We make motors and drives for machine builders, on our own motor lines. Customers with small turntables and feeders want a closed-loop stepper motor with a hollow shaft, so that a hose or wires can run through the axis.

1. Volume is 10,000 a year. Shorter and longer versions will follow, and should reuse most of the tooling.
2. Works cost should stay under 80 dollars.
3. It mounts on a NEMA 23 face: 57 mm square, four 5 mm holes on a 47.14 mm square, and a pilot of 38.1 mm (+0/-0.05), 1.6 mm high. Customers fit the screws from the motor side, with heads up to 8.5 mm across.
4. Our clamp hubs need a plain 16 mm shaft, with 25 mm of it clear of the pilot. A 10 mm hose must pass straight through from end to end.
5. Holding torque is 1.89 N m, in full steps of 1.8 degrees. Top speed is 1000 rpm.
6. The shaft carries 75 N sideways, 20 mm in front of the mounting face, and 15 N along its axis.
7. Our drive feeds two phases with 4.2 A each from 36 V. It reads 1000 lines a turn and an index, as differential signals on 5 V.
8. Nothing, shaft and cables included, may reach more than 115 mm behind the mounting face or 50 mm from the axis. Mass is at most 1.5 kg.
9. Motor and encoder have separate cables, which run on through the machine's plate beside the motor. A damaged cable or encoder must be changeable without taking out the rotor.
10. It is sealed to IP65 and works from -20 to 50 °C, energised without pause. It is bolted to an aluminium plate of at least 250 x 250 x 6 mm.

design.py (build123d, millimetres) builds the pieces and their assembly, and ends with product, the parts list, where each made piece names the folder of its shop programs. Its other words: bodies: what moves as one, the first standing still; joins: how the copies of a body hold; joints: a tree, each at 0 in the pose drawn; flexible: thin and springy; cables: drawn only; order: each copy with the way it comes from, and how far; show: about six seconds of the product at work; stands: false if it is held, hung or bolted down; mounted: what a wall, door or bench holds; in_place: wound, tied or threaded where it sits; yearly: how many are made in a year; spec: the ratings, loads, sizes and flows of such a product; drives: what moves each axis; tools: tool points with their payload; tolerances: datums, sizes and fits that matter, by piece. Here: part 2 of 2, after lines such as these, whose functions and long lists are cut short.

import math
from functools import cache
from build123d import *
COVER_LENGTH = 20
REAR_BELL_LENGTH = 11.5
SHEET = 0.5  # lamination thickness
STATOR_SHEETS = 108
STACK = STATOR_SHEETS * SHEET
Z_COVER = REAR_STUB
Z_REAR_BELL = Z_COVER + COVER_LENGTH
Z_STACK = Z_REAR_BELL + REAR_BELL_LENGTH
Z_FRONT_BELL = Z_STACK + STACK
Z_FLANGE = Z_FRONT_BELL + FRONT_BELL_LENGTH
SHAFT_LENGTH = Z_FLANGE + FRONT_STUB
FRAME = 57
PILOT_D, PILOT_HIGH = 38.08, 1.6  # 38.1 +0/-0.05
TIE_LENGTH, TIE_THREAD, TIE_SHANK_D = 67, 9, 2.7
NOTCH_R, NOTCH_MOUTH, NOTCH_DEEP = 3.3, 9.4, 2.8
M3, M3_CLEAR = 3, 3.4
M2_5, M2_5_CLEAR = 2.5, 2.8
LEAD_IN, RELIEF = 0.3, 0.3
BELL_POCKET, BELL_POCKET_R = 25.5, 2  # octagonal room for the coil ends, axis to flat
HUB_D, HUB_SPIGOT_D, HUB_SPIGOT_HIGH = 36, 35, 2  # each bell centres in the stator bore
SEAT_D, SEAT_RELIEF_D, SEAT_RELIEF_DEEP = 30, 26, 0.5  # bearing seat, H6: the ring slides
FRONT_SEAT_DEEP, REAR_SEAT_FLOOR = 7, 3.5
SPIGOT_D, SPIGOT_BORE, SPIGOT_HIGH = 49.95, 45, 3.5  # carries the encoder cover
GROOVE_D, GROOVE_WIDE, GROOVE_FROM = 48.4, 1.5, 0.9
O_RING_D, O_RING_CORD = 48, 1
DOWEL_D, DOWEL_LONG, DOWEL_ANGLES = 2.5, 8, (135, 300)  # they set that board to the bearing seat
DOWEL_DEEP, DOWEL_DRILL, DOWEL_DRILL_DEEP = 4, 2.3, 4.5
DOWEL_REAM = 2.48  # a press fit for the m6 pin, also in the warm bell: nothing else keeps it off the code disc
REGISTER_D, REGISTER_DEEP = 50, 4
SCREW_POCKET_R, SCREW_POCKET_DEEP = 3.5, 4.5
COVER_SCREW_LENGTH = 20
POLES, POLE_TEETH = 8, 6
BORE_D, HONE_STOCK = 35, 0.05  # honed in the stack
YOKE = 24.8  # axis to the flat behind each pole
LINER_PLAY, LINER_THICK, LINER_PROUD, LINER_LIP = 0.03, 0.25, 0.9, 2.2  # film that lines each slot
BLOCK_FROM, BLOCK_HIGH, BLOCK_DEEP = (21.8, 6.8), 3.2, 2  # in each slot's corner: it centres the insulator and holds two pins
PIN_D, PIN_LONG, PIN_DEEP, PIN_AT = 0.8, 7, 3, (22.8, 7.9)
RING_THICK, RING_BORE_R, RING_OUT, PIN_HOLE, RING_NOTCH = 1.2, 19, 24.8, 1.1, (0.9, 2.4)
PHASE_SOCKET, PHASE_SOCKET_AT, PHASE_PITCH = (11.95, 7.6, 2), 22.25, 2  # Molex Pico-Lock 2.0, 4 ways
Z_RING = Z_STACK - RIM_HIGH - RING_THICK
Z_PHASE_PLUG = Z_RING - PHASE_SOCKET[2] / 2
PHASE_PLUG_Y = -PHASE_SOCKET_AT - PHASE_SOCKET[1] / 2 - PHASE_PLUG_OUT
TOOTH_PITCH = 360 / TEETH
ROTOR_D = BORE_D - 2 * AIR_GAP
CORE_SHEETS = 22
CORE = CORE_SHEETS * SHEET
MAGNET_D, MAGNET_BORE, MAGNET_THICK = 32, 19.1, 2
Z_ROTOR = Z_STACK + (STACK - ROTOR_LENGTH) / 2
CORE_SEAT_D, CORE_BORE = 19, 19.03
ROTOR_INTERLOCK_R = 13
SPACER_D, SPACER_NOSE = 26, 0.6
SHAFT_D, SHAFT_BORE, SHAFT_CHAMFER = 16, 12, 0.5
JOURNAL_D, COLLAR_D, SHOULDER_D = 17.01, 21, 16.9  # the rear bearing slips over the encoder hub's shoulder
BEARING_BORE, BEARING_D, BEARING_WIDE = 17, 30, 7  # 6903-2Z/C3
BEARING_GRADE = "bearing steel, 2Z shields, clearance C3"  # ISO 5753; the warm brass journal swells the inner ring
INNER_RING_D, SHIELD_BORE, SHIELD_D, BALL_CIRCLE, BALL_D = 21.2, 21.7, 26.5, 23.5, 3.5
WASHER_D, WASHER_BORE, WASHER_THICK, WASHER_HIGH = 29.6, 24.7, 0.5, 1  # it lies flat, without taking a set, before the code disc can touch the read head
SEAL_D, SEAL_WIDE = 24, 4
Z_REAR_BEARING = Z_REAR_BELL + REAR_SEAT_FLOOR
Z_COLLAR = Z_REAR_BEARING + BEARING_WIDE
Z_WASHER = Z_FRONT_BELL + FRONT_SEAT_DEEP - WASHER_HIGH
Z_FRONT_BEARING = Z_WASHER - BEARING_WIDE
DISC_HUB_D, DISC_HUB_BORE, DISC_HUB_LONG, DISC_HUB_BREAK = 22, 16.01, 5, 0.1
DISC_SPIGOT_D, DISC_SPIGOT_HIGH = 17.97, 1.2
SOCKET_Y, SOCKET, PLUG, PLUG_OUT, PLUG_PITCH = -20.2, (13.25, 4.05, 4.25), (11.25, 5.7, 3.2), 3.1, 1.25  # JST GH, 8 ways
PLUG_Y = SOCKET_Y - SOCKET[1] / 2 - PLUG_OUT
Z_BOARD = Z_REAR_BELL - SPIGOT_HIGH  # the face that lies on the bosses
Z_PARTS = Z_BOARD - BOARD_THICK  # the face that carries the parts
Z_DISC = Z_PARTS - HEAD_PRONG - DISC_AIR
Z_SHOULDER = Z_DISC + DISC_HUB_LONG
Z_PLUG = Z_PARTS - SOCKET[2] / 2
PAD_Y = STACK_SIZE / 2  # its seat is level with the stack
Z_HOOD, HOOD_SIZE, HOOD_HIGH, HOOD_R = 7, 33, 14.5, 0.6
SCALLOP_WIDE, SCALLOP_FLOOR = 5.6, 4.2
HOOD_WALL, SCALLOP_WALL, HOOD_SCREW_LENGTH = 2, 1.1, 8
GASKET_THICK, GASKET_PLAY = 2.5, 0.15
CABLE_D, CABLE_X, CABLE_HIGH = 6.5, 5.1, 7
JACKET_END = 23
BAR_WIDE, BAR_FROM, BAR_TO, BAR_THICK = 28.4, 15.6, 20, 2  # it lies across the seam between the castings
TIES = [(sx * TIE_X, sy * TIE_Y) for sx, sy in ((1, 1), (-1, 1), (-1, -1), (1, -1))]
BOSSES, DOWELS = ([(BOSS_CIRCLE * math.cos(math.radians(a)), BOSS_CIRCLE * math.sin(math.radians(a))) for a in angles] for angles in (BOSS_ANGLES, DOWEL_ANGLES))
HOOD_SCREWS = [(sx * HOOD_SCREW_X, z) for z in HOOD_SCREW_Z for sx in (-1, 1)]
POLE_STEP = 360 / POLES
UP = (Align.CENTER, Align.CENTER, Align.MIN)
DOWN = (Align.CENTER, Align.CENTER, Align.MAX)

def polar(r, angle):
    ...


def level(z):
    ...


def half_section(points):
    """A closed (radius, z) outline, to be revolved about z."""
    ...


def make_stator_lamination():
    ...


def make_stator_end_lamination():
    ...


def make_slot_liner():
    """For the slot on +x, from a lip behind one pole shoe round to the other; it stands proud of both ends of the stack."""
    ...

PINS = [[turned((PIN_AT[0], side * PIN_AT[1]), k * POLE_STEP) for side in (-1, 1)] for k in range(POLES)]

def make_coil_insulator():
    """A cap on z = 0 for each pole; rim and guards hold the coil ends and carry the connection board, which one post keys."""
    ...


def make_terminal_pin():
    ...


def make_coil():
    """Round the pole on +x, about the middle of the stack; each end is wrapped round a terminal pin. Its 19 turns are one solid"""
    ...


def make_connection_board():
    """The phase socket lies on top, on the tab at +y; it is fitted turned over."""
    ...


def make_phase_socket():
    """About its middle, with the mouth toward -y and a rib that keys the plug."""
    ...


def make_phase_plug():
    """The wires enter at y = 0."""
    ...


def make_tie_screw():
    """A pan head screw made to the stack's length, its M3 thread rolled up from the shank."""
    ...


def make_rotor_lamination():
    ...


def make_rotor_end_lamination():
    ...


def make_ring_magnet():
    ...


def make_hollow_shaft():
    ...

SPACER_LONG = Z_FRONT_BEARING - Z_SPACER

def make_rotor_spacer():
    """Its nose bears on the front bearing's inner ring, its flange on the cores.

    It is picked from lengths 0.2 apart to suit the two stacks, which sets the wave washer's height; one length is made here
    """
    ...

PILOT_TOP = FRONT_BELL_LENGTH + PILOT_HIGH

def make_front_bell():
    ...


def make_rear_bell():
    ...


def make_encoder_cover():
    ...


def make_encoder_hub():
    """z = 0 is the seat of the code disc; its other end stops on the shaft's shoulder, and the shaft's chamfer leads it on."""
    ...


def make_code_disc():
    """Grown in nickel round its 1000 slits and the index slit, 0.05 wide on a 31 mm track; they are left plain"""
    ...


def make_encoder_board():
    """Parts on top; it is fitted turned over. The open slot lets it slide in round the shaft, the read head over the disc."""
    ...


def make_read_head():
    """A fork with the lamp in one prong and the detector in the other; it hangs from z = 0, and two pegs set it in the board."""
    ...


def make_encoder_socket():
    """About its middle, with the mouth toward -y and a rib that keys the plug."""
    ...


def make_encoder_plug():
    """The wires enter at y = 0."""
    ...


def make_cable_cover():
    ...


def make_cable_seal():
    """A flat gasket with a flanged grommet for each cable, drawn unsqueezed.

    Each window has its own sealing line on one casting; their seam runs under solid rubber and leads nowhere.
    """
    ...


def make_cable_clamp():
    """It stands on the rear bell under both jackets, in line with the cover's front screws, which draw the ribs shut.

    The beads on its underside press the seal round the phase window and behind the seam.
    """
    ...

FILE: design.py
# ======== Standard parts


def make_bearing_inner_ring():
    with BuildPart() as ring:
        Cylinder(INNER_RING_D / 2, BEARING_WIDE, align=UP)
        Hole(BEARING_BORE / 2)
        chamfer(ring.edges().filter_by(GeomType.CIRCLE).group_by(SortBy.RADIUS)[0], LEAD_IN)
        with Locations((0, 0, BEARING_WIDE / 2)):  # raceway
            Torus(BALL_CIRCLE / 2, BALL_D / 2 + 0.02, mode=Mode.SUBTRACT)
    return ring.part


def make_bearing_outer_ring():
    """Ring, balls, cage and shields as one solid"""
    with BuildPart() as ring:
        Cylinder(BEARING_D / 2, BEARING_WIDE, align=UP)
        chamfer(ring.edges().filter_by(GeomType.CIRCLE), LEAD_IN)
        Hole(SHIELD_BORE / 2)
        with Locations((0, 0, 0), (0, 0, BEARING_WIDE)):  # the shields lie below the faces
            Cylinder(SHIELD_D / 2, 0.4, mode=Mode.SUBTRACT)
        with Locations((0, 0, BEARING_WIDE / 2)):  # the row of balls
            Torus(BALL_CIRCLE / 2, BALL_D / 2)
    return ring.part


def make_wave_washer():
    wave = (WASHER_HIGH - WASHER_THICK) / 2
    rims = [Edge.make_spline([(*polar(d / 2, a), wave + polar(wave, 3 * a)[0]) for a in range(0, 360, 10)], periodic=True) for d in (WASHER_BORE, WASHER_D)]
    with BuildPart() as washer:
        extrude(Face.make_surface_from_curves(*rims), amount=WASHER_THICK, dir=(0, 0, 1))
    return washer.part


def make_shaft_seal():
    """The closed side lies on z = 0; both lips are drawn as they sit on the shaft, with the grease between them.

    It has no garter spring, whose load would groove the brass. The main lip points outward, against the water and away from the code disc.
    """
    r, wall = SHAFT_D / 2, (SEAL_D - SHAFT_D) / 2
    section = [(0.93, 0), (1, 0.1), (1, 0.9), (0.93, 1), (0.76, 1), (0.72, 0.95), (0.72, 0.28), (0.36, 0.28), (0.22, 0.62), (0.15, 0.92),
               (0, 0.88), (0, 0.8), (0.14, 0.3), (0, 0.14), (0, 0.06), (0.22, 0)]
    with BuildPart() as seal:
        revolve(half_section([(r + a * wall, b * SEAL_WIDE) for a, b in section]), Axis.Z)
    return seal.part


def make_o_ring():
    with BuildPart() as ring:
        Torus((O_RING_D + O_RING_CORD) / 2, O_RING_CORD / 2)
    return ring.part


def screw(d, length, head_d, head_high, side_high, top_d):
    """Shank down from z = 0, domed head above."""
    tip = 0.12 * d
    with BuildPart(mode=Mode.PRIVATE) as blank:
        with BuildSketch(Plane.XZ):
            with BuildLine():
                Polyline((top_d / 2, head_high), (0, head_high), (0, -length), (d / 2 - tip, -length), (d / 2, tip - length), (d / 2, 0), (head_d / 2, 0), (head_d / 2, side_high))
                RadiusArc((head_d / 2, side_high), (top_d / 2, head_high), -0.45 * head_d)
            make_face()
        revolve(axis=Axis.Z)
    return blank.part


def make_pan_screw(length):
    """ISO 7045 M2.5, cross recess."""
    d, head_d, head_high = M2_5, 5, 2.1
    with BuildPart() as pan:
        add(screw(d, length, head_d, head_high, 0.45 * head_high, 0.57 * head_d))
        for plane in (Plane.XZ, Plane.YZ):
            with BuildSketch(plane):
                Polygon((-d / 2, head_high), (-d / 6, 0.35 * head_high), (d / 6, 0.35 * head_high), (d / 2, head_high), align=None)
            extrude(amount=0.11 * d, both=True, mode=Mode.SUBTRACT)
    return pan.part


def make_button_screw(length):
    """ISO 7380 M3."""
    with BuildPart() as button:
        add(screw(M3, length, 5.7, 1.65, 0.25, 2.5))
        with BuildSketch(level(1.65)):
            RegularPolygon(1, 6, major_radius=False)
        extrude(amount=-1.1, mode=Mode.SUBTRACT)
    return button.part


def make_dowel():
    """ISO 2338."""
    with BuildPart() as dowel:
        Cylinder(DOWEL_D / 2, DOWEL_LONG, align=UP)
        chamfer(dowel.edges().filter_by(GeomType.CIRCLE), 0.25)
    return dowel.part


def make_set_screw():
    """ISO 4026 M3 x 3."""
    with BuildPart() as grub:
        Cylinder(M3 / 2, 3, align=DOWN)
        chamfer(grub.edges().sort_by(Axis.Z)[0], 0.36)
        with BuildSketch():
            RegularPolygon(0.75, 6, major_radius=False)
        extrude(amount=-1.2, mode=Mode.SUBTRACT)
    return grub.part


# ======== Assembly

OVER = Rot(180, 0, 0)
ON_PAD = Pos(0, -PAD_Y, Z_HOOD) * Rot(90, 0, 0)
Z_CORES = [Z_ROTOR + k * CORE + (k + 1) // 2 * MAGNET_THICK for k in range(4)]
Z_MAGNETS = [Z_CORES[0] + CORE, Z_CORES[2] + CORE]
# The magnets face opposite ways: the outer cores are north, the inner two south and turned over.
CORE_PLACES = [Pos(0, 0, z + CORE) * OVER if core in (1, 2) else Pos(0, 0, z) for core, z in enumerate(Z_CORES)]
SLOT_PLACES = [Rot(0, 0, (k + 0.5) * POLE_STEP) for k in range(POLES)]

if __name__ == "__main__":
    stator_lamination, rotor_lamination, rotor_end = make_stator_lamination(), make_rotor_lamination(), make_rotor_end_lamination()
    liner, insulator, pin, coil, magnet = make_slot_liner(), make_coil_insulator(), make_terminal_pin(), make_coil(), make_ring_magnet()
    inner_ring, outer_ring, shaft_seal = make_bearing_inner_ring(), make_bearing_outer_ring(), make_shaft_seal()
    tie_screw, cover_screw, dowel = make_tie_screw(), make_button_screw(COVER_SCREW_LENGTH), make_dowel()
    board_screw, hood_screw = make_pan_screw(6), make_pan_screw(HOOD_SCREW_LENGTH)
    assembly = Compound(children=[
        Pos(0, 0, Z_FRONT_BELL) * make_front_bell(),  # Front bell-1
        Pos(0, 0, Z_REAR_BELL) * make_rear_bell(),  # Rear bell-1
        Pos(0, 0, Z_COVER) * make_encoder_cover(),  # Encoder cover-1
        *[Pos(0, 0, Z_STACK + k * SHEET) * stator_lamination for k in range(STATOR_SHEETS - 1)],  # Stator lamination
        Pos(0, 0, Z_FRONT_BELL - SHEET) * make_stator_end_lamination(),  # Stator end lamination-1
        *[Pos(0, 0, Z_STACK - LINER_PROUD) * place * liner for place in SLOT_PLACES],  # Slot liner
        Pos(0, 0, Z_STACK) * OVER * insulator,  # Coil insulator-1
        Pos(0, 0, Z_FRONT_BELL) * insulator,  # Coil insulator-2
        *[Pos(x, y, Z_STACK - BLOCK_HIGH + PIN_DEEP - PIN_LONG) * pin for pair in PINS for x, y in pair],  # Terminal pin
        *[Pos(0, 0, Z_STACK + STACK / 2) * Rot(0, 0, k * POLE_STEP) * coil for k in range(POLES)],  # Stator coil
        Pos(0, 0, Z_RING + RING_THICK) * OVER * make_connection_board(),  # Connection board-1
        Pos(0, -PHASE_SOCKET_AT, Z_PHASE_PLUG) * make_phase_socket(),  # Phase socket-1
        Pos(0, PHASE_PLUG_Y, Z_PHASE_PLUG) * make_phase_plug(),  # Phase plug-1
        *[Pos(x, y, Z_FLANGE - NOTCH_DEEP) * tie_screw for x, y in TIES],  # Tie screw
        Pos(0, 0, 0) * make_hollow_shaft(),  # Hollow shaft-1
        *[place * Pos(0, 0, k * SHEET) * rotor_lamination for place in CORE_PLACES for k in range(CORE_SHEETS - 1)],  # Rotor lamination
        *[place * Pos(0, 0, CORE - SHEET) * rotor_end for place in CORE_PLACES],  # Rotor end lamination
        *[Pos(0, 0, z) * magnet for z in Z_MAGNETS],  # Rotor magnet
        Pos(0, 0, Z_FRONT_BEARING) * OVER * make_rotor_spacer(),  # Rotor spacer-1
        *[Pos(0, 0, z) * inner_ring for z in (Z_REAR_BEARING, Z_FRONT_BEARING)],  # Bearing inner ring
        *[Pos(0, 0, z) * outer_ring for z in (Z_REAR_BEARING, Z_FRONT_BEARING)],  # Bearing outer ring
        Pos(0, 0, Z_WASHER) * make_wave_washer(),  # Wave washer-1
        Pos(0, 0, Z_COVER + SEAL_WIDE) * OVER * shaft_seal,  # Shaft seal-1
        Pos(0, 0, Z_FRONT_BELL + PILOT_TOP - SEAL_WIDE) * shaft_seal,  # Shaft seal-2
        Pos(0, 0, Z_REAR_BELL - GROOVE_FROM - GROOVE_WIDE / 2) * make_o_ring(),  # O-ring-1
        Pos(0, 0, Z_DISC) * make_encoder_hub(),  # Encoder hub-1
        Pos(0, 0, Z_DISC) * make_code_disc(),  # Encoder code disc-1
        Pos(-SHAFT_D / 2 - 3, 0, Z_DISC + DISC_HUB_LONG / 2) * Rot(0, -90, 0) * make_set_screw(),  # Hub set screw, thread lock-1
        Pos(0, 0, Z_BOARD) * OVER * make_encoder_board(),  # Encoder board-1
        Pos(0, 0, Z_PARTS) * make_read_head(),  # Encoder read head-1
        Pos(0, SOCKET_Y, Z_PLUG) * make_encoder_socket(),  # Encoder socket-1
        Pos(0, PLUG_Y, Z_PLUG) * make_encoder_plug(),  # Encoder plug-1
        *[Pos(x, y, Z_BOARD + DOWEL_DEEP - DOWEL_LONG) * dowel for x, y in DOWELS],  # Board dowel
        *[Pos(x, y, Z_PARTS) * OVER * board_screw for x, y in BOSSES],  # Board screw, thread lock
        *[Pos(x, y, Z_COVER + SCREW_POCKET_DEEP) * OVER * cover_screw for x, y in TIES],  # Encoder cover screw
        ON_PAD * make_cable_seal(),  # Cable seal-1
        ON_PAD * make_cable_clamp(),  # Cable clamp-1
        ON_PAD * make_cable_cover(),  # Cable cover-1
        *[ON_PAD * Pos(x, z - Z_HOOD, SCALLOP_FLOOR) * hood_screw for x, z in HOOD_SCREWS],  # Cable cover screw, thread lock
    ])


def copies(name, count):
    return [f"{name}-{k + 1}" for k in range(count)]


def put(names, way, travel):
    return {"put": [names] if isinstance(names, str) else names, "from": way, "travel": travel}


def stacked(names):
    return [[a, b, "glue"] for a, b in zip(names, names[1:])]


FRONT, REAR, SIDE = [0, 0, 1], [0, 0, -1], [0, -1, 0]
STATOR = [*copies("Stator lamination", STATOR_SHEETS - 1), "Stator end lamination-1"]
ROTOR_SHEETS = copies("Rotor lamination", 4 * (CORE_SHEETS - 1))
CORES = [[*ROTOR_SHEETS[k * (CORE_SHEETS - 1):(k + 1) * (CORE_SHEETS - 1)], end] for k, end in enumerate(copies("Rotor end lamination", 4))]
CORE_WAYS = [FRONT, REAR, REAR, FRONT]
ROTOR_STACK = [*CORES[0], "Rotor magnet-1", *CORES[1][::-1], *CORES[2][::-1], "Rotor magnet-2", *CORES[3]]
COILS, LINERS, TERMINALS = copies("Stator coil", POLES), copies("Slot liner", POLES), copies("Terminal pin", 2 * POLES)

# ---- Wiring
CABLE_Y = -PAD_Y - CABLE_HIGH
Z_MOUTH = Z_HOOD + HOOD_SIZE
Z_JACKET = Z_HOOD + JACKET_END
LEAD_D, CORE_D = 1.4, 0.9  # 0.5 and 0.14 mm2
# Both cables are 300 long and end in bare leads; only their first part is drawn
MOTOR_CABLE = [(-11.5, -33.5, 54), (-19, -33, 68), (-27.5, -32.5, 81), (-33, -32.5, 92), (-35.5, -31, 103), (-38, -29, 121), (-40.5, -27, 134), (-40.5, -25, 144), (-39, -23, 153)]
ENCODER_CABLE = [(5.8, -34.5, 52), (2.3, -36, 63), (-5, -38, 73), (-14.5, -40, 83), (-23.5, -42, 94), (-27.5, -43, 106), (-25.5, -43, 120), (-20.5, -42, 134), (-12.5, -40, 144.5), (-2.5, -37, 154.5), (8, -34, 163)]


def cable(d, finish, points, first, last):
    """A cable on the frame through points; it heads as first and last at its ends."""
    ways = [first, *[(Vector(b) - Vector(a)).normalized() for a, b in zip(points, points[2:])], last]
    return {"d": d, "finish": finish, "through": [["frame", [round(v, 2) for v in p], [round(v, 3) for v in w]] for p, w in zip(points, ways)]}


def jacket(x, path):
    spec = cable(CABLE_D, "#303134 rubber", [(x, CABLE_Y, Z_JACKET), (x, CABLE_Y, Z_MOUTH), *path], FRONT, (Vector(path[-1]) - Vector(path[-2])).normalized())
    spec["through"][1][2] = FRONT
    return spec


def under_cover(d, colour, stations):
    """A wire through (point, heading) stations, given as for the cable cover."""
    return {"d": d, "finish": f"{colour} plastic", "through": [
        ["frame", [round(v, 2) for v in (x, -PAD_Y - h, Z_HOOD + y)], [round(v, 3) for v in Vector(dx, -dh, dy).normalized()]] for (x, y, h), (dx, dy, dh) in stations]}


def phase_lead(k, colour):
    """From its way of the phase plug over the clamp's bar, round a slack loop and into the jacket."""
    x, y, bend = (1.5 - k) * PHASE_PITCH, Z_PHASE_PLUG - Z_HOOD, 3 * LEAD_D
    over, loop_x, loop_y, top = GASKET_THICK + BAR_THICK + LEAD_D / 2 + 0.2, x - 3.2, 9, HOOD_HIGH - HOOD_WALL - LEAD_D / 2 - 0.1
    core = (-CABLE_X + x / 2, JACKET_END, CABLE_HIGH + (-1) ** k * LEAD_D / 2)
    return under_cover(LEAD_D, colour, [
        ((x, y, -PHASE_PLUG_Y - PAD_Y - 0.8), (0, 0, 1)), ((x, y, over - bend), (0, 0, 1)), ((x, y - bend, over), (0, -1, 0)),
        ((x - 1, BAR_FROM, over), (-0.6, -1, 0)), ((loop_x, loop_y, top - 2 * bend), (0, -1, 0)),
        ((loop_x, loop_y - bend, top - bend), (0, 0, 1)), ((loop_x, loop_y, top), (0, 1, 0)), (core, (0, 1, 0)),
    ])


def encoder_core(k, colour):
    """From its way of the encoder plug out of the window, in a slack bow beside the phase leads, and into the jacket."""
    x, y, row, column = (3.5 - k) * PLUG_PITCH, Z_PLUG - Z_HOOD, (k % 2 - 0.5) * 1.2, (3.5 - k) * 0.55
    return under_cover(CORE_D, colour, [
        ((x, y, -PLUG_Y - PAD_Y - 0.8), (0, 0, 1)), ((CABLE_X - 1 + column, y - 0.6 + row, 5.5), (0.2, 0, 1)),
        ((CABLE_X - 0.5 + column, y + 3.5, 9.5 - row), (0, 1, 0)), ((CABLE_X + column, JACKET_END, CABLE_HIGH - row), (0, 1, 0)),
    ])


def bell_tolerances(face, way, more):
    """Spigot and bearing seat are cut in one chucking, for they set the air gap."""
    spigot = [HUB_SPIGOT_D / 2, 0, face + way]
    features = [{"at": spigot, "size": [0, 0.016]}, {"at": [SEAT_D / 2, 0, face - 3 * way], "size": "H6", "position": 0.02, "ra": 0.8}, *more]
    return {"general": "ISO 2768-mK", "datums": [[BELL_POCKET + 1.5, 0, face], spigot], "features": features}


STATOR_TOLERANCES = {"general": "ISO 2768-fH", "datums": [[YOKE + 2, 0, 0], [*polar(BORE_D / 2, TOOTH_PITCH / 2), SHEET / 2]], "features": [
    {"at": [*polar(BORE_D / 2, TOOTH_PITCH / 2), SHEET / 2], "size": "H6", "ra": 0.4},
]}
ROTOR_TOLERANCES = {"general": "ISO 2768-fH", "datums": [[0, ROTOR_INTERLOCK_R, 0], [0, CORE_BORE / 2, SHEET / 2]], "features": [
    {"at": [*polar(ROTOR_D / 2, 0.75 * TOOTH_PITCH), SHEET / 2], "size": "h6", "ra": 0.8},  # within 0.01 of run-out to the journals
]}

product = {
    "name": "NEMA 23 closed-loop hollow shaft stepper motor with 1000-line optical encoder",
    "yearly": 10000,
    "pieces": {
        "Front bell": {"folder": "front_bell", "material": "aluminium A380", "finish": "black paint"},
        "Rear bell": {"folder": "rear_bell", "material": "aluminium A380", "finish": "black paint",
                      "threads": [{"male": False, "d": M3, "pitch": 0.5, "from": [x, y, REAR_BELL_LENGTH], "to": [x, y, 0]} for x, y in TIES]},
        "Encoder cover": {"folder": "encoder_cover", "material": "aluminium A380", "finish": "black paint"},
        "Stator lamination": {"folder": "stator_lamination", "material": "electrical steel M400-50A", "finish": "black paint"},  # only the bonded stack's outside is painted
        "Stator end lamination": {"folder": "stator_end_lamination", "material": "electrical steel M400-50A", "finish": "black paint"},
        "Rotor lamination": {"folder": "rotor_lamination", "material": "electrical steel M400-50A", "finish": "bright steel"},
        "Rotor end lamination": {"folder": "rotor_end_lamination", "material": "electrical steel M400-50A", "finish": "bright steel"},
        "Coil insulator": {"folder": "coil_insulator", "material": "PA6-GF30", "finish": "white plastic"},
        "Connection board": {"folder": "connection_board", "material": "FR4", "finish": "green plastic"},
        "Hollow shaft": {"folder": "hollow_shaft", "material": "brass C360", "finish": "brass"},
        "Rotor spacer": {"folder": "rotor_spacer", "material": "aluminium 6061-T6", "finish": "aluminium"},
        "Encoder hub": {"folder": "encoder_hub", "material": "aluminium 6061-T6", "finish": "aluminium"},
        "Encoder board": {"folder": "encoder_board", "material": "FR4", "finish": "green plastic"},
        "Cable cover": {"folder": "cable_cover", "material": "PA6-GF30", "finish": "#2e2f32 plastic"},
        "Cable clamp": {"folder": "cable_clamp", "material": "PA6-GF30", "finish": "#2e2f32 plastic"},
        "Cable seal": {"folder": "cable_seal", "material": "rubber NBR", "finish": "black rubber"},
        "Tie screw": {"folder": "tie_screw", "material": "cold-heading steel C10C", "finish": "zinc steel",
                      "threads": [{"male": True, "d": M3, "pitch": 0.5, "from": [0, 0, TIE_THREAD - TIE_LENGTH], "to": [0, 0, -TIE_LENGTH]}]},
        # Only the wire is bought; each coil is needle-wound on its pole, neighbours in a phase in opposite senses
        "Stator coil": {"bought": "enamelled copper winding wire 0.63 mm, class F, 19 turns, 0.14 ohm, 4.2 A", "material": "copper", "finish": "copper", "grams": 7.2},
        # The film likewise comes off the roll; the winding line creases it, cuts it and pushes it into the slots
        "Slot liner": {"bought": "polyester slot liner film 0.25, class B, slit to 55.8", "material": "PET", "finish": "white plastic", "grams": 0.55},
        "Terminal pin": {"bought": "tinned brass terminal pin 0.8 x 7, barbed", "material": "brass C260", "finish": "tin", "grams": 0.03},
        "Phase socket": {"bought": "Molex Pico-Lock 2.0 socket 205338-0004, 4 ways, 5 A", "material": "PA6-GF30", "finish": "black plastic", "grams": 0.3},
        "Phase plug": {"bought": "Molex Pico-Lock 2.0 plug 205341-0204, 4 ways, 5 A", "material": "PA6-GF30", "finish": "black plastic", "grams": 0.2},
        "Rotor magnet": {"bought": "ring magnet 32 x 19.1 x 2, neodymium N38SH, oriented along its axis, sold unmagnetised", "material": "neodymium", "finish": "nickel", "grams": 7.8},
        "Bearing inner ring": {"bought": "BEARING 6903", "material": BEARING_GRADE},
        "Bearing outer ring": {"bought": "BEARING 6903", "material": BEARING_GRADE},
        "Wave washer": {"bought": "wave spring washer for bearing 6200, 29.6 x 24.7 x 0.5, free height 1.7, 60 N at 1", "material": "spring steel", "finish": "bright steel", "grams": 0.82, "flexible": True},
        "Shaft seal": {"bought": "rotary shaft seal 16 x 24 x 4, twin lip without spring, packed with grease, nbr", "material": "rubber", "finish": "black rubber", "grams": 2},
        "O-ring": {"bought": "ORING 48x1"},
        "Encoder code disc": {"bought": "electroformed nickel encoder code disc 35 x 18 x 0.05, 1000 lines and index", "material": "nickel", "finish": "nickel", "grams": 0.3},
        "Encoder read head": {"bought": "transmissive optical encoder module, 3 channels, 1000 lines, 5 V 57 mA, -40 to 100 C", "material": "PPS-GF40", "finish": "black plastic", "grams": 1.5},
        "Encoder socket": {"bought": "JST GH socket SM08B-GHS-TB, 8 ways, 1 A", "material": "PA6", "finish": "#e8e0c8 plastic", "grams": 0.3},
        "Encoder plug": {"bought": "JST GH plug GHR-08V-S, 8 ways, 1 A", "material": "PBT-GF30", "finish": "white plastic", "grams": 0.2},
        "Encoder cover screw": {"bought": f"ISO7380 M3x{COVER_SCREW_LENGTH}", "finish": "stainless steel"},
        "Cable cover screw, thread lock": {"bought": f"ISO7045 M2.5x{HOOD_SCREW_LENGTH}", "finish": "blackened steel"},  # the lock also seals their through holes
        "Board dowel": {"bought": f"ISO2338 {DOWEL_D}x{DOWEL_LONG}"},
        "Board screw, thread lock": {"bought": "ISO7045 M2.5x6", "finish": "zinc steel"},
        "Hub set screw, thread lock": {"bought": "ISO4026 M3x3", "finish": "blackened steel"},
    },
    "bodies": {
        "frame": ["Front bell-1"],
        "rotor": ["Hollow shaft-1", *ROTOR_STACK, "Rotor spacer-1", *copies("Bearing inner ring", 2), "Encoder hub-1", "Encoder code disc-1", "Hub set screw, thread lock-1"],
    },
    "joins": [
        *stacked(STATOR),  # interlocked, and sealed by the sheets' bonding varnish
        [STATOR[0], "Rear bell-1", "glue"], [STATOR[-1], "Front bell-1", "glue"],  # flange sealant, which carries no load
        *[[liner, STATOR[STATOR_SHEETS // 2], "glue"] for liner in LINERS],  # by the winding's varnish
        [STATOR[0], "Coil insulator-1", "glue"], [STATOR[-1], "Coil insulator-2", "glue"],  # pushed in, then held by the winding and its varnish
        *[[coil, "Coil insulator-1", "glue"] for coil in COILS],  # wound over both insulators and varnished
        *[[pin, "Coil insulator-1", "press"] for pin in TERMINALS],
        *[[pin, other, "solder"] for k, pin in enumerate(TERMINALS) for other in (COILS[k // 2], "Connection board-1")],
        ["Phase socket-1", "Connection board-1", "solder"],
        *stacked(ROTOR_STACK),
        *[[sheet, "Hollow shaft-1", "glue"] for sheet in [*ROTOR_STACK[2:], "Rotor spacer-1"]],  # the first two lie over the relief
        *[[ring, "Hollow shaft-1", "press"] for ring in copies("Bearing inner ring", 2)],
        ["Shaft seal-1", "Encoder cover-1", "press"], ["Shaft seal-2", "Front bell-1", "press"],
        ["Encoder code disc-1", "Encoder hub-1", "glue"],
        ["Encoder read head-1", "Encoder board-1", "solder"], ["Encoder socket-1", "Encoder board-1", "solder"],
        *[[dowel, "Rear bell-1", "press"] for dowel in copies("Board dowel", 2)],
        ["Encoder plug-1", "Encoder socket-1", "press"], ["Phase plug-1", "Phase socket-1", "press"],  # held by their latches, whose barbs aren't drawn
    ],
    "joints": [{"name": "shaft", "type": "hinge", "on": "frame", "moves": "rotor", "at": [0, 0, Z_FRONT_BEARING], "axis": FRONT}],
    "drives": [{"joint": "shaft", "by": ["Stator coil-1", "Rotor magnet-1"], "rated": 1.89, "peak": 2.0, "speed": 6000, "brake": False}],
    "tools": [{"on": "Hollow shaft-1", "at": [0, 0, SHAFT_LENGTH], "payload_kg": 1.5}],
    # Rails, both from the drive, which stands in a cabinet of its own with the stop circuit that cuts its supply:
    #   phases A and B: 24 to 48 V chopped, 4.2 A each; motor cable, 4 x 0.5 mm2 (A+ black, A- green, B+ red, B- blue),
    #     to the plug on the connection board, which puts the four coils of each phase in series, 0.6 ohm;
    #   encoder: 5 V, 0.15 A; encoder cable, 8 x 0.14 mm2, screened (5 V white, ground brown, A green and yellow, B pink and grey,
    #     Z red and blue), to the plug on the encoder board: read head, then line driver, then the drive's encoder input.
    "cables": [
        jacket(-CABLE_X, MOTOR_CABLE),
        jacket(CABLE_X, ENCODER_CABLE),
        *[phase_lead(k, colour) for k, colour in enumerate(("blue", "black", "green", "red"))],
        *[encoder_core(k, colour) for k, colour in enumerate(("white", "brown", "green", "yellow", "grey", "pink", "blue", "red"))],
    ],
    "order": [
        # The packs are stacked in the die; the stator's is then painted and honed.
        {"group": "stator pack", "steps": [{"put": [STATOR[0]]}, *[put(sheet, FRONT, 5) for sheet in STATOR[1:]]]},
        *[{"group": f"core {k + 1}", "steps": [{"put": [core[0]]}, *[put(sheet, CORE_WAYS[k], 5) for sheet in core[1:]]]} for k, core in enumerate(CORES)],
        {"group": "terminal ring", "steps": [{"put": ["Coil insulator-1"]}, put(TERMINALS, REAR, 8)]},
        {"group": "phase board", "steps": [{"put": ["Connection board-1"]}, put("Phase socket-1", REAR, 5)]},
        {"group": "stator", "steps": [
            {"put": ["@stator pack"]},
            put(LINERS, FRONT, 60),
            put("@terminal ring", REAR, 10),
            put("Coil insulator-2", FRONT, 10),
            {"put": COILS, "in_place": "wound"},
            put("@phase board", REAR, 10),
        ]},
        # Once its glue has cured, the rotor is ground on its journals; it is magnetised last, with its bearings on.
        {"group": "rotor", "steps": [
            {"put": ["Hollow shaft-1"]},
            *[put(part, FRONT, 95) for part in ("@core 1", "Rotor magnet-1", "@core 2", "@core 3", "Rotor magnet-2", "@core 4", "Rotor spacer-1")],
            put(["Bearing inner ring-1", "Bearing outer ring-1"], REAR, 40),
            put(["Bearing inner ring-2", "Bearing outer ring-2"], FRONT, 45),
        ]},
        {"group": "front end", "steps": [{"put": ["Front bell-1"]}, put("Shaft seal-2", FRONT, 8)]},
        {"group": "code wheel", "steps": [{"put": ["Encoder hub-1"]}, put("Encoder code disc-1", REAR, 5)]},
        {"group": "reader", "steps": [{"put": ["Encoder board-1"]}, put(["Encoder read head-1", "Encoder socket-1"], REAR, 8)]},
        {"group": "rear end", "steps": [{"put": ["Encoder cover-1"]}, put("Shaft seal-1", REAR, 8)]},
        {"put": ["Rear bell-1"]},
        put("@stator", FRONT, 12),
        put("@rotor", FRONT, 102),  # guided on a mandrel against the magnets' pull
        put("Wave washer-1", FRONT, 40),
        put("@front end", FRONT, 45),
        put(copies("Tie screw", 4), FRONT, 75),
        put("@code wheel", REAR, 24),
        put("Hub set screw, thread lock-1", [-1, 0, 0], 10),
        put("@reader", [1, 0, 0], 55),
        put(copies("Board dowel", 2), REAR, 12),
        put(copies("Board screw, thread lock", 3), REAR, 12),
        put("O-ring-1", REAR, 28),
        put("@rear end", REAR, 28),
        put(copies("Encoder cover screw", 4), REAR, 26),
        put(["Encoder plug-1", "Phase plug-1"], SIDE, 12),  # both cables are first threaded through the seal and the clamp, and crimped
        put("Cable seal-1", SIDE, 10),
        put("Cable clamp-1", SIDE, 12),
        put("Cable cover-1", SIDE, 15),
        put(copies("Cable cover screw, thread lock", 4), SIDE, 20),
    ],
    "show": [
        *[{"move": {"shaft": 90 * k}, "seconds": 0.6} for k in range(1, 5)],
        {"move": {"shaft": 1080}, "seconds": 2, "steady": True},
        {"move": {"shaft": 0}, "seconds": 2},
    ],

    "tolerances": {
        "Front bell": bell_tolerances(0, -1, [
            {"at": [PILOT_D / 2, 0, PILOT_TOP - 1], "size": [-0.03, 0.02], "position": 0.05},
            {"at": [SEAL_D / 2, 0, PILOT_TOP - 2], "size": "H8", "position": 0.05, "ra": 1.6},
            {"at": [SEAT_RELIEF_D / 2, 0, FRONT_SEAT_DEEP], "place": 0.05},
        ]),
        "Rear bell": bell_tolerances(REAR_BELL_LENGTH, 1, [
            {"at": [SPIGOT_D / 2, 0, -0.5], "size": "h8", "position": 0.05},
            {"at": [GROOVE_D / 2, 0, -GROOVE_FROM - GROOVE_WIDE / 2], "size": "h9", "position": 0.05, "ra": 1.6},  # squeezes the cord by 15 to 20%
            *[{"at": [x + DOWEL_REAM / 2, y, -DOWEL_DEEP / 2], "size": "H7", "position": 0.05} for x, y in DOWELS],
            *[{"at": [x + M2_5 / 2, y, -1], "position": 0.1} for x, y in BOSSES],
            {"at": [SEAT_D / 2 - 1, 0, REAR_SEAT_FLOOR], "place": 0.05},
            {"at": [SPIGOT_BORE / 2 + 1, 0, -SPIGOT_HIGH], "place": 0.05},
            {"at": [0, -PAD_Y, 1], "place": 0.05, "ra": 1.6},
        ]),
        "Encoder cover": {"general": "ISO 2768-mK", "datums": [[REGISTER_D / 2 + 2, 0, COVER_LENGTH], [REGISTER_D / 2, 0, COVER_LENGTH - 2]], "features": [
            {"at": [REGISTER_D / 2, 0, COVER_LENGTH - 2], "size": "H8", "ra": 1.6},
            {"at": [SEAL_D / 2, 0, SEAL_WIDE / 2], "size": "H8", "position": 0.05, "ra": 1.6},
            {"at": [0, -PAD_Y, COVER_LENGTH - 2], "place": 0.05, "ra": 1.6},
        ]},
        "Hollow shaft": {"general": "ISO 2768-mK", "datums": [[0, COLLAR_D / 2 - 1, Z_COLLAR], [0, JOURNAL_D / 2, Z_REAR_BEARING + 3]], "features": [
            *[{"at": [0, JOURNAL_D / 2, z + 3], "size": "js6", "position": 0.03, "ra": 0.8} for z in (Z_REAR_BEARING, Z_FRONT_BEARING)],
            {"at": [0, CORE_SEAT_D / 2, Z_ROTOR + CORE], "size": "h6", "position": 0.03},
            *[{"at": [0, SHAFT_D / 2, z], "size": "h7", "position": 0.03, "ra": 0.4} for z in (Z_COVER, Z_FLANGE)],  # the seals' tracks, polished free of lead
            {"at": [0, (SHAFT_D + SHOULDER_D) / 4, Z_SHOULDER], "place": 0.05},
        ]},
        "Encoder hub": {"general": "ISO 2768-fH", "datums": [[0, DISC_HUB_D / 2 - 1.5, DISC_HUB_LONG], [0, DISC_HUB_BORE / 2, 1]], "features": [
            {"at": [0, DISC_HUB_BORE / 2, 1], "size": "JS7"},
            {"at": [0, DISC_SPIGOT_D / 2, -DISC_SPIGOT_HIGH / 2], "size": "js7", "position": 0.02},
            {"at": [0, DISC_HUB_D / 2 - 1, 0], "place": 0.05},
        ]},
        "Rotor spacer": {"general": "ISO 2768-fH", "datums": [[0, SPACER_D / 2 - 1.5, SPACER_LONG]], "features": [{"at": [0, CORE_BORE / 2, SPACER_LONG / 2], "size": "H8"}]},
        "Stator lamination": STATOR_TOLERANCES, "Stator end lamination": STATOR_TOLERANCES,
        "Rotor lamination": ROTOR_TOLERANCES, "Rotor end lamination": ROTOR_TOLERANCES,
    },
    "stands": False,
    "mounted": ["Front bell-1"],
    "spec": {
        "size": [FRAME, FRAME / 2 + PAD_Y + HOOD_HIGH, SHAFT_LENGTH], "grams": 1350,
        "mates": [["Front bell-1", "NEMA 23"]],
        "volts": 36, "ip": 65, "rpm": 1000, "celsius": [-20, 50],
        "loads": [
            {"on": "Hollow shaft-1", "newtons": 75, "way": [1, 0, 0], "at": [0, 0, Z_FLANGE + 20]},
            {"on": "Hollow shaft-1", "newtons": 15, "way": REAR, "at": [0, 0, SHAFT_LENGTH]},
            {"joint": "shaft", "newton_metres": 1.89},
        ],
    },
}
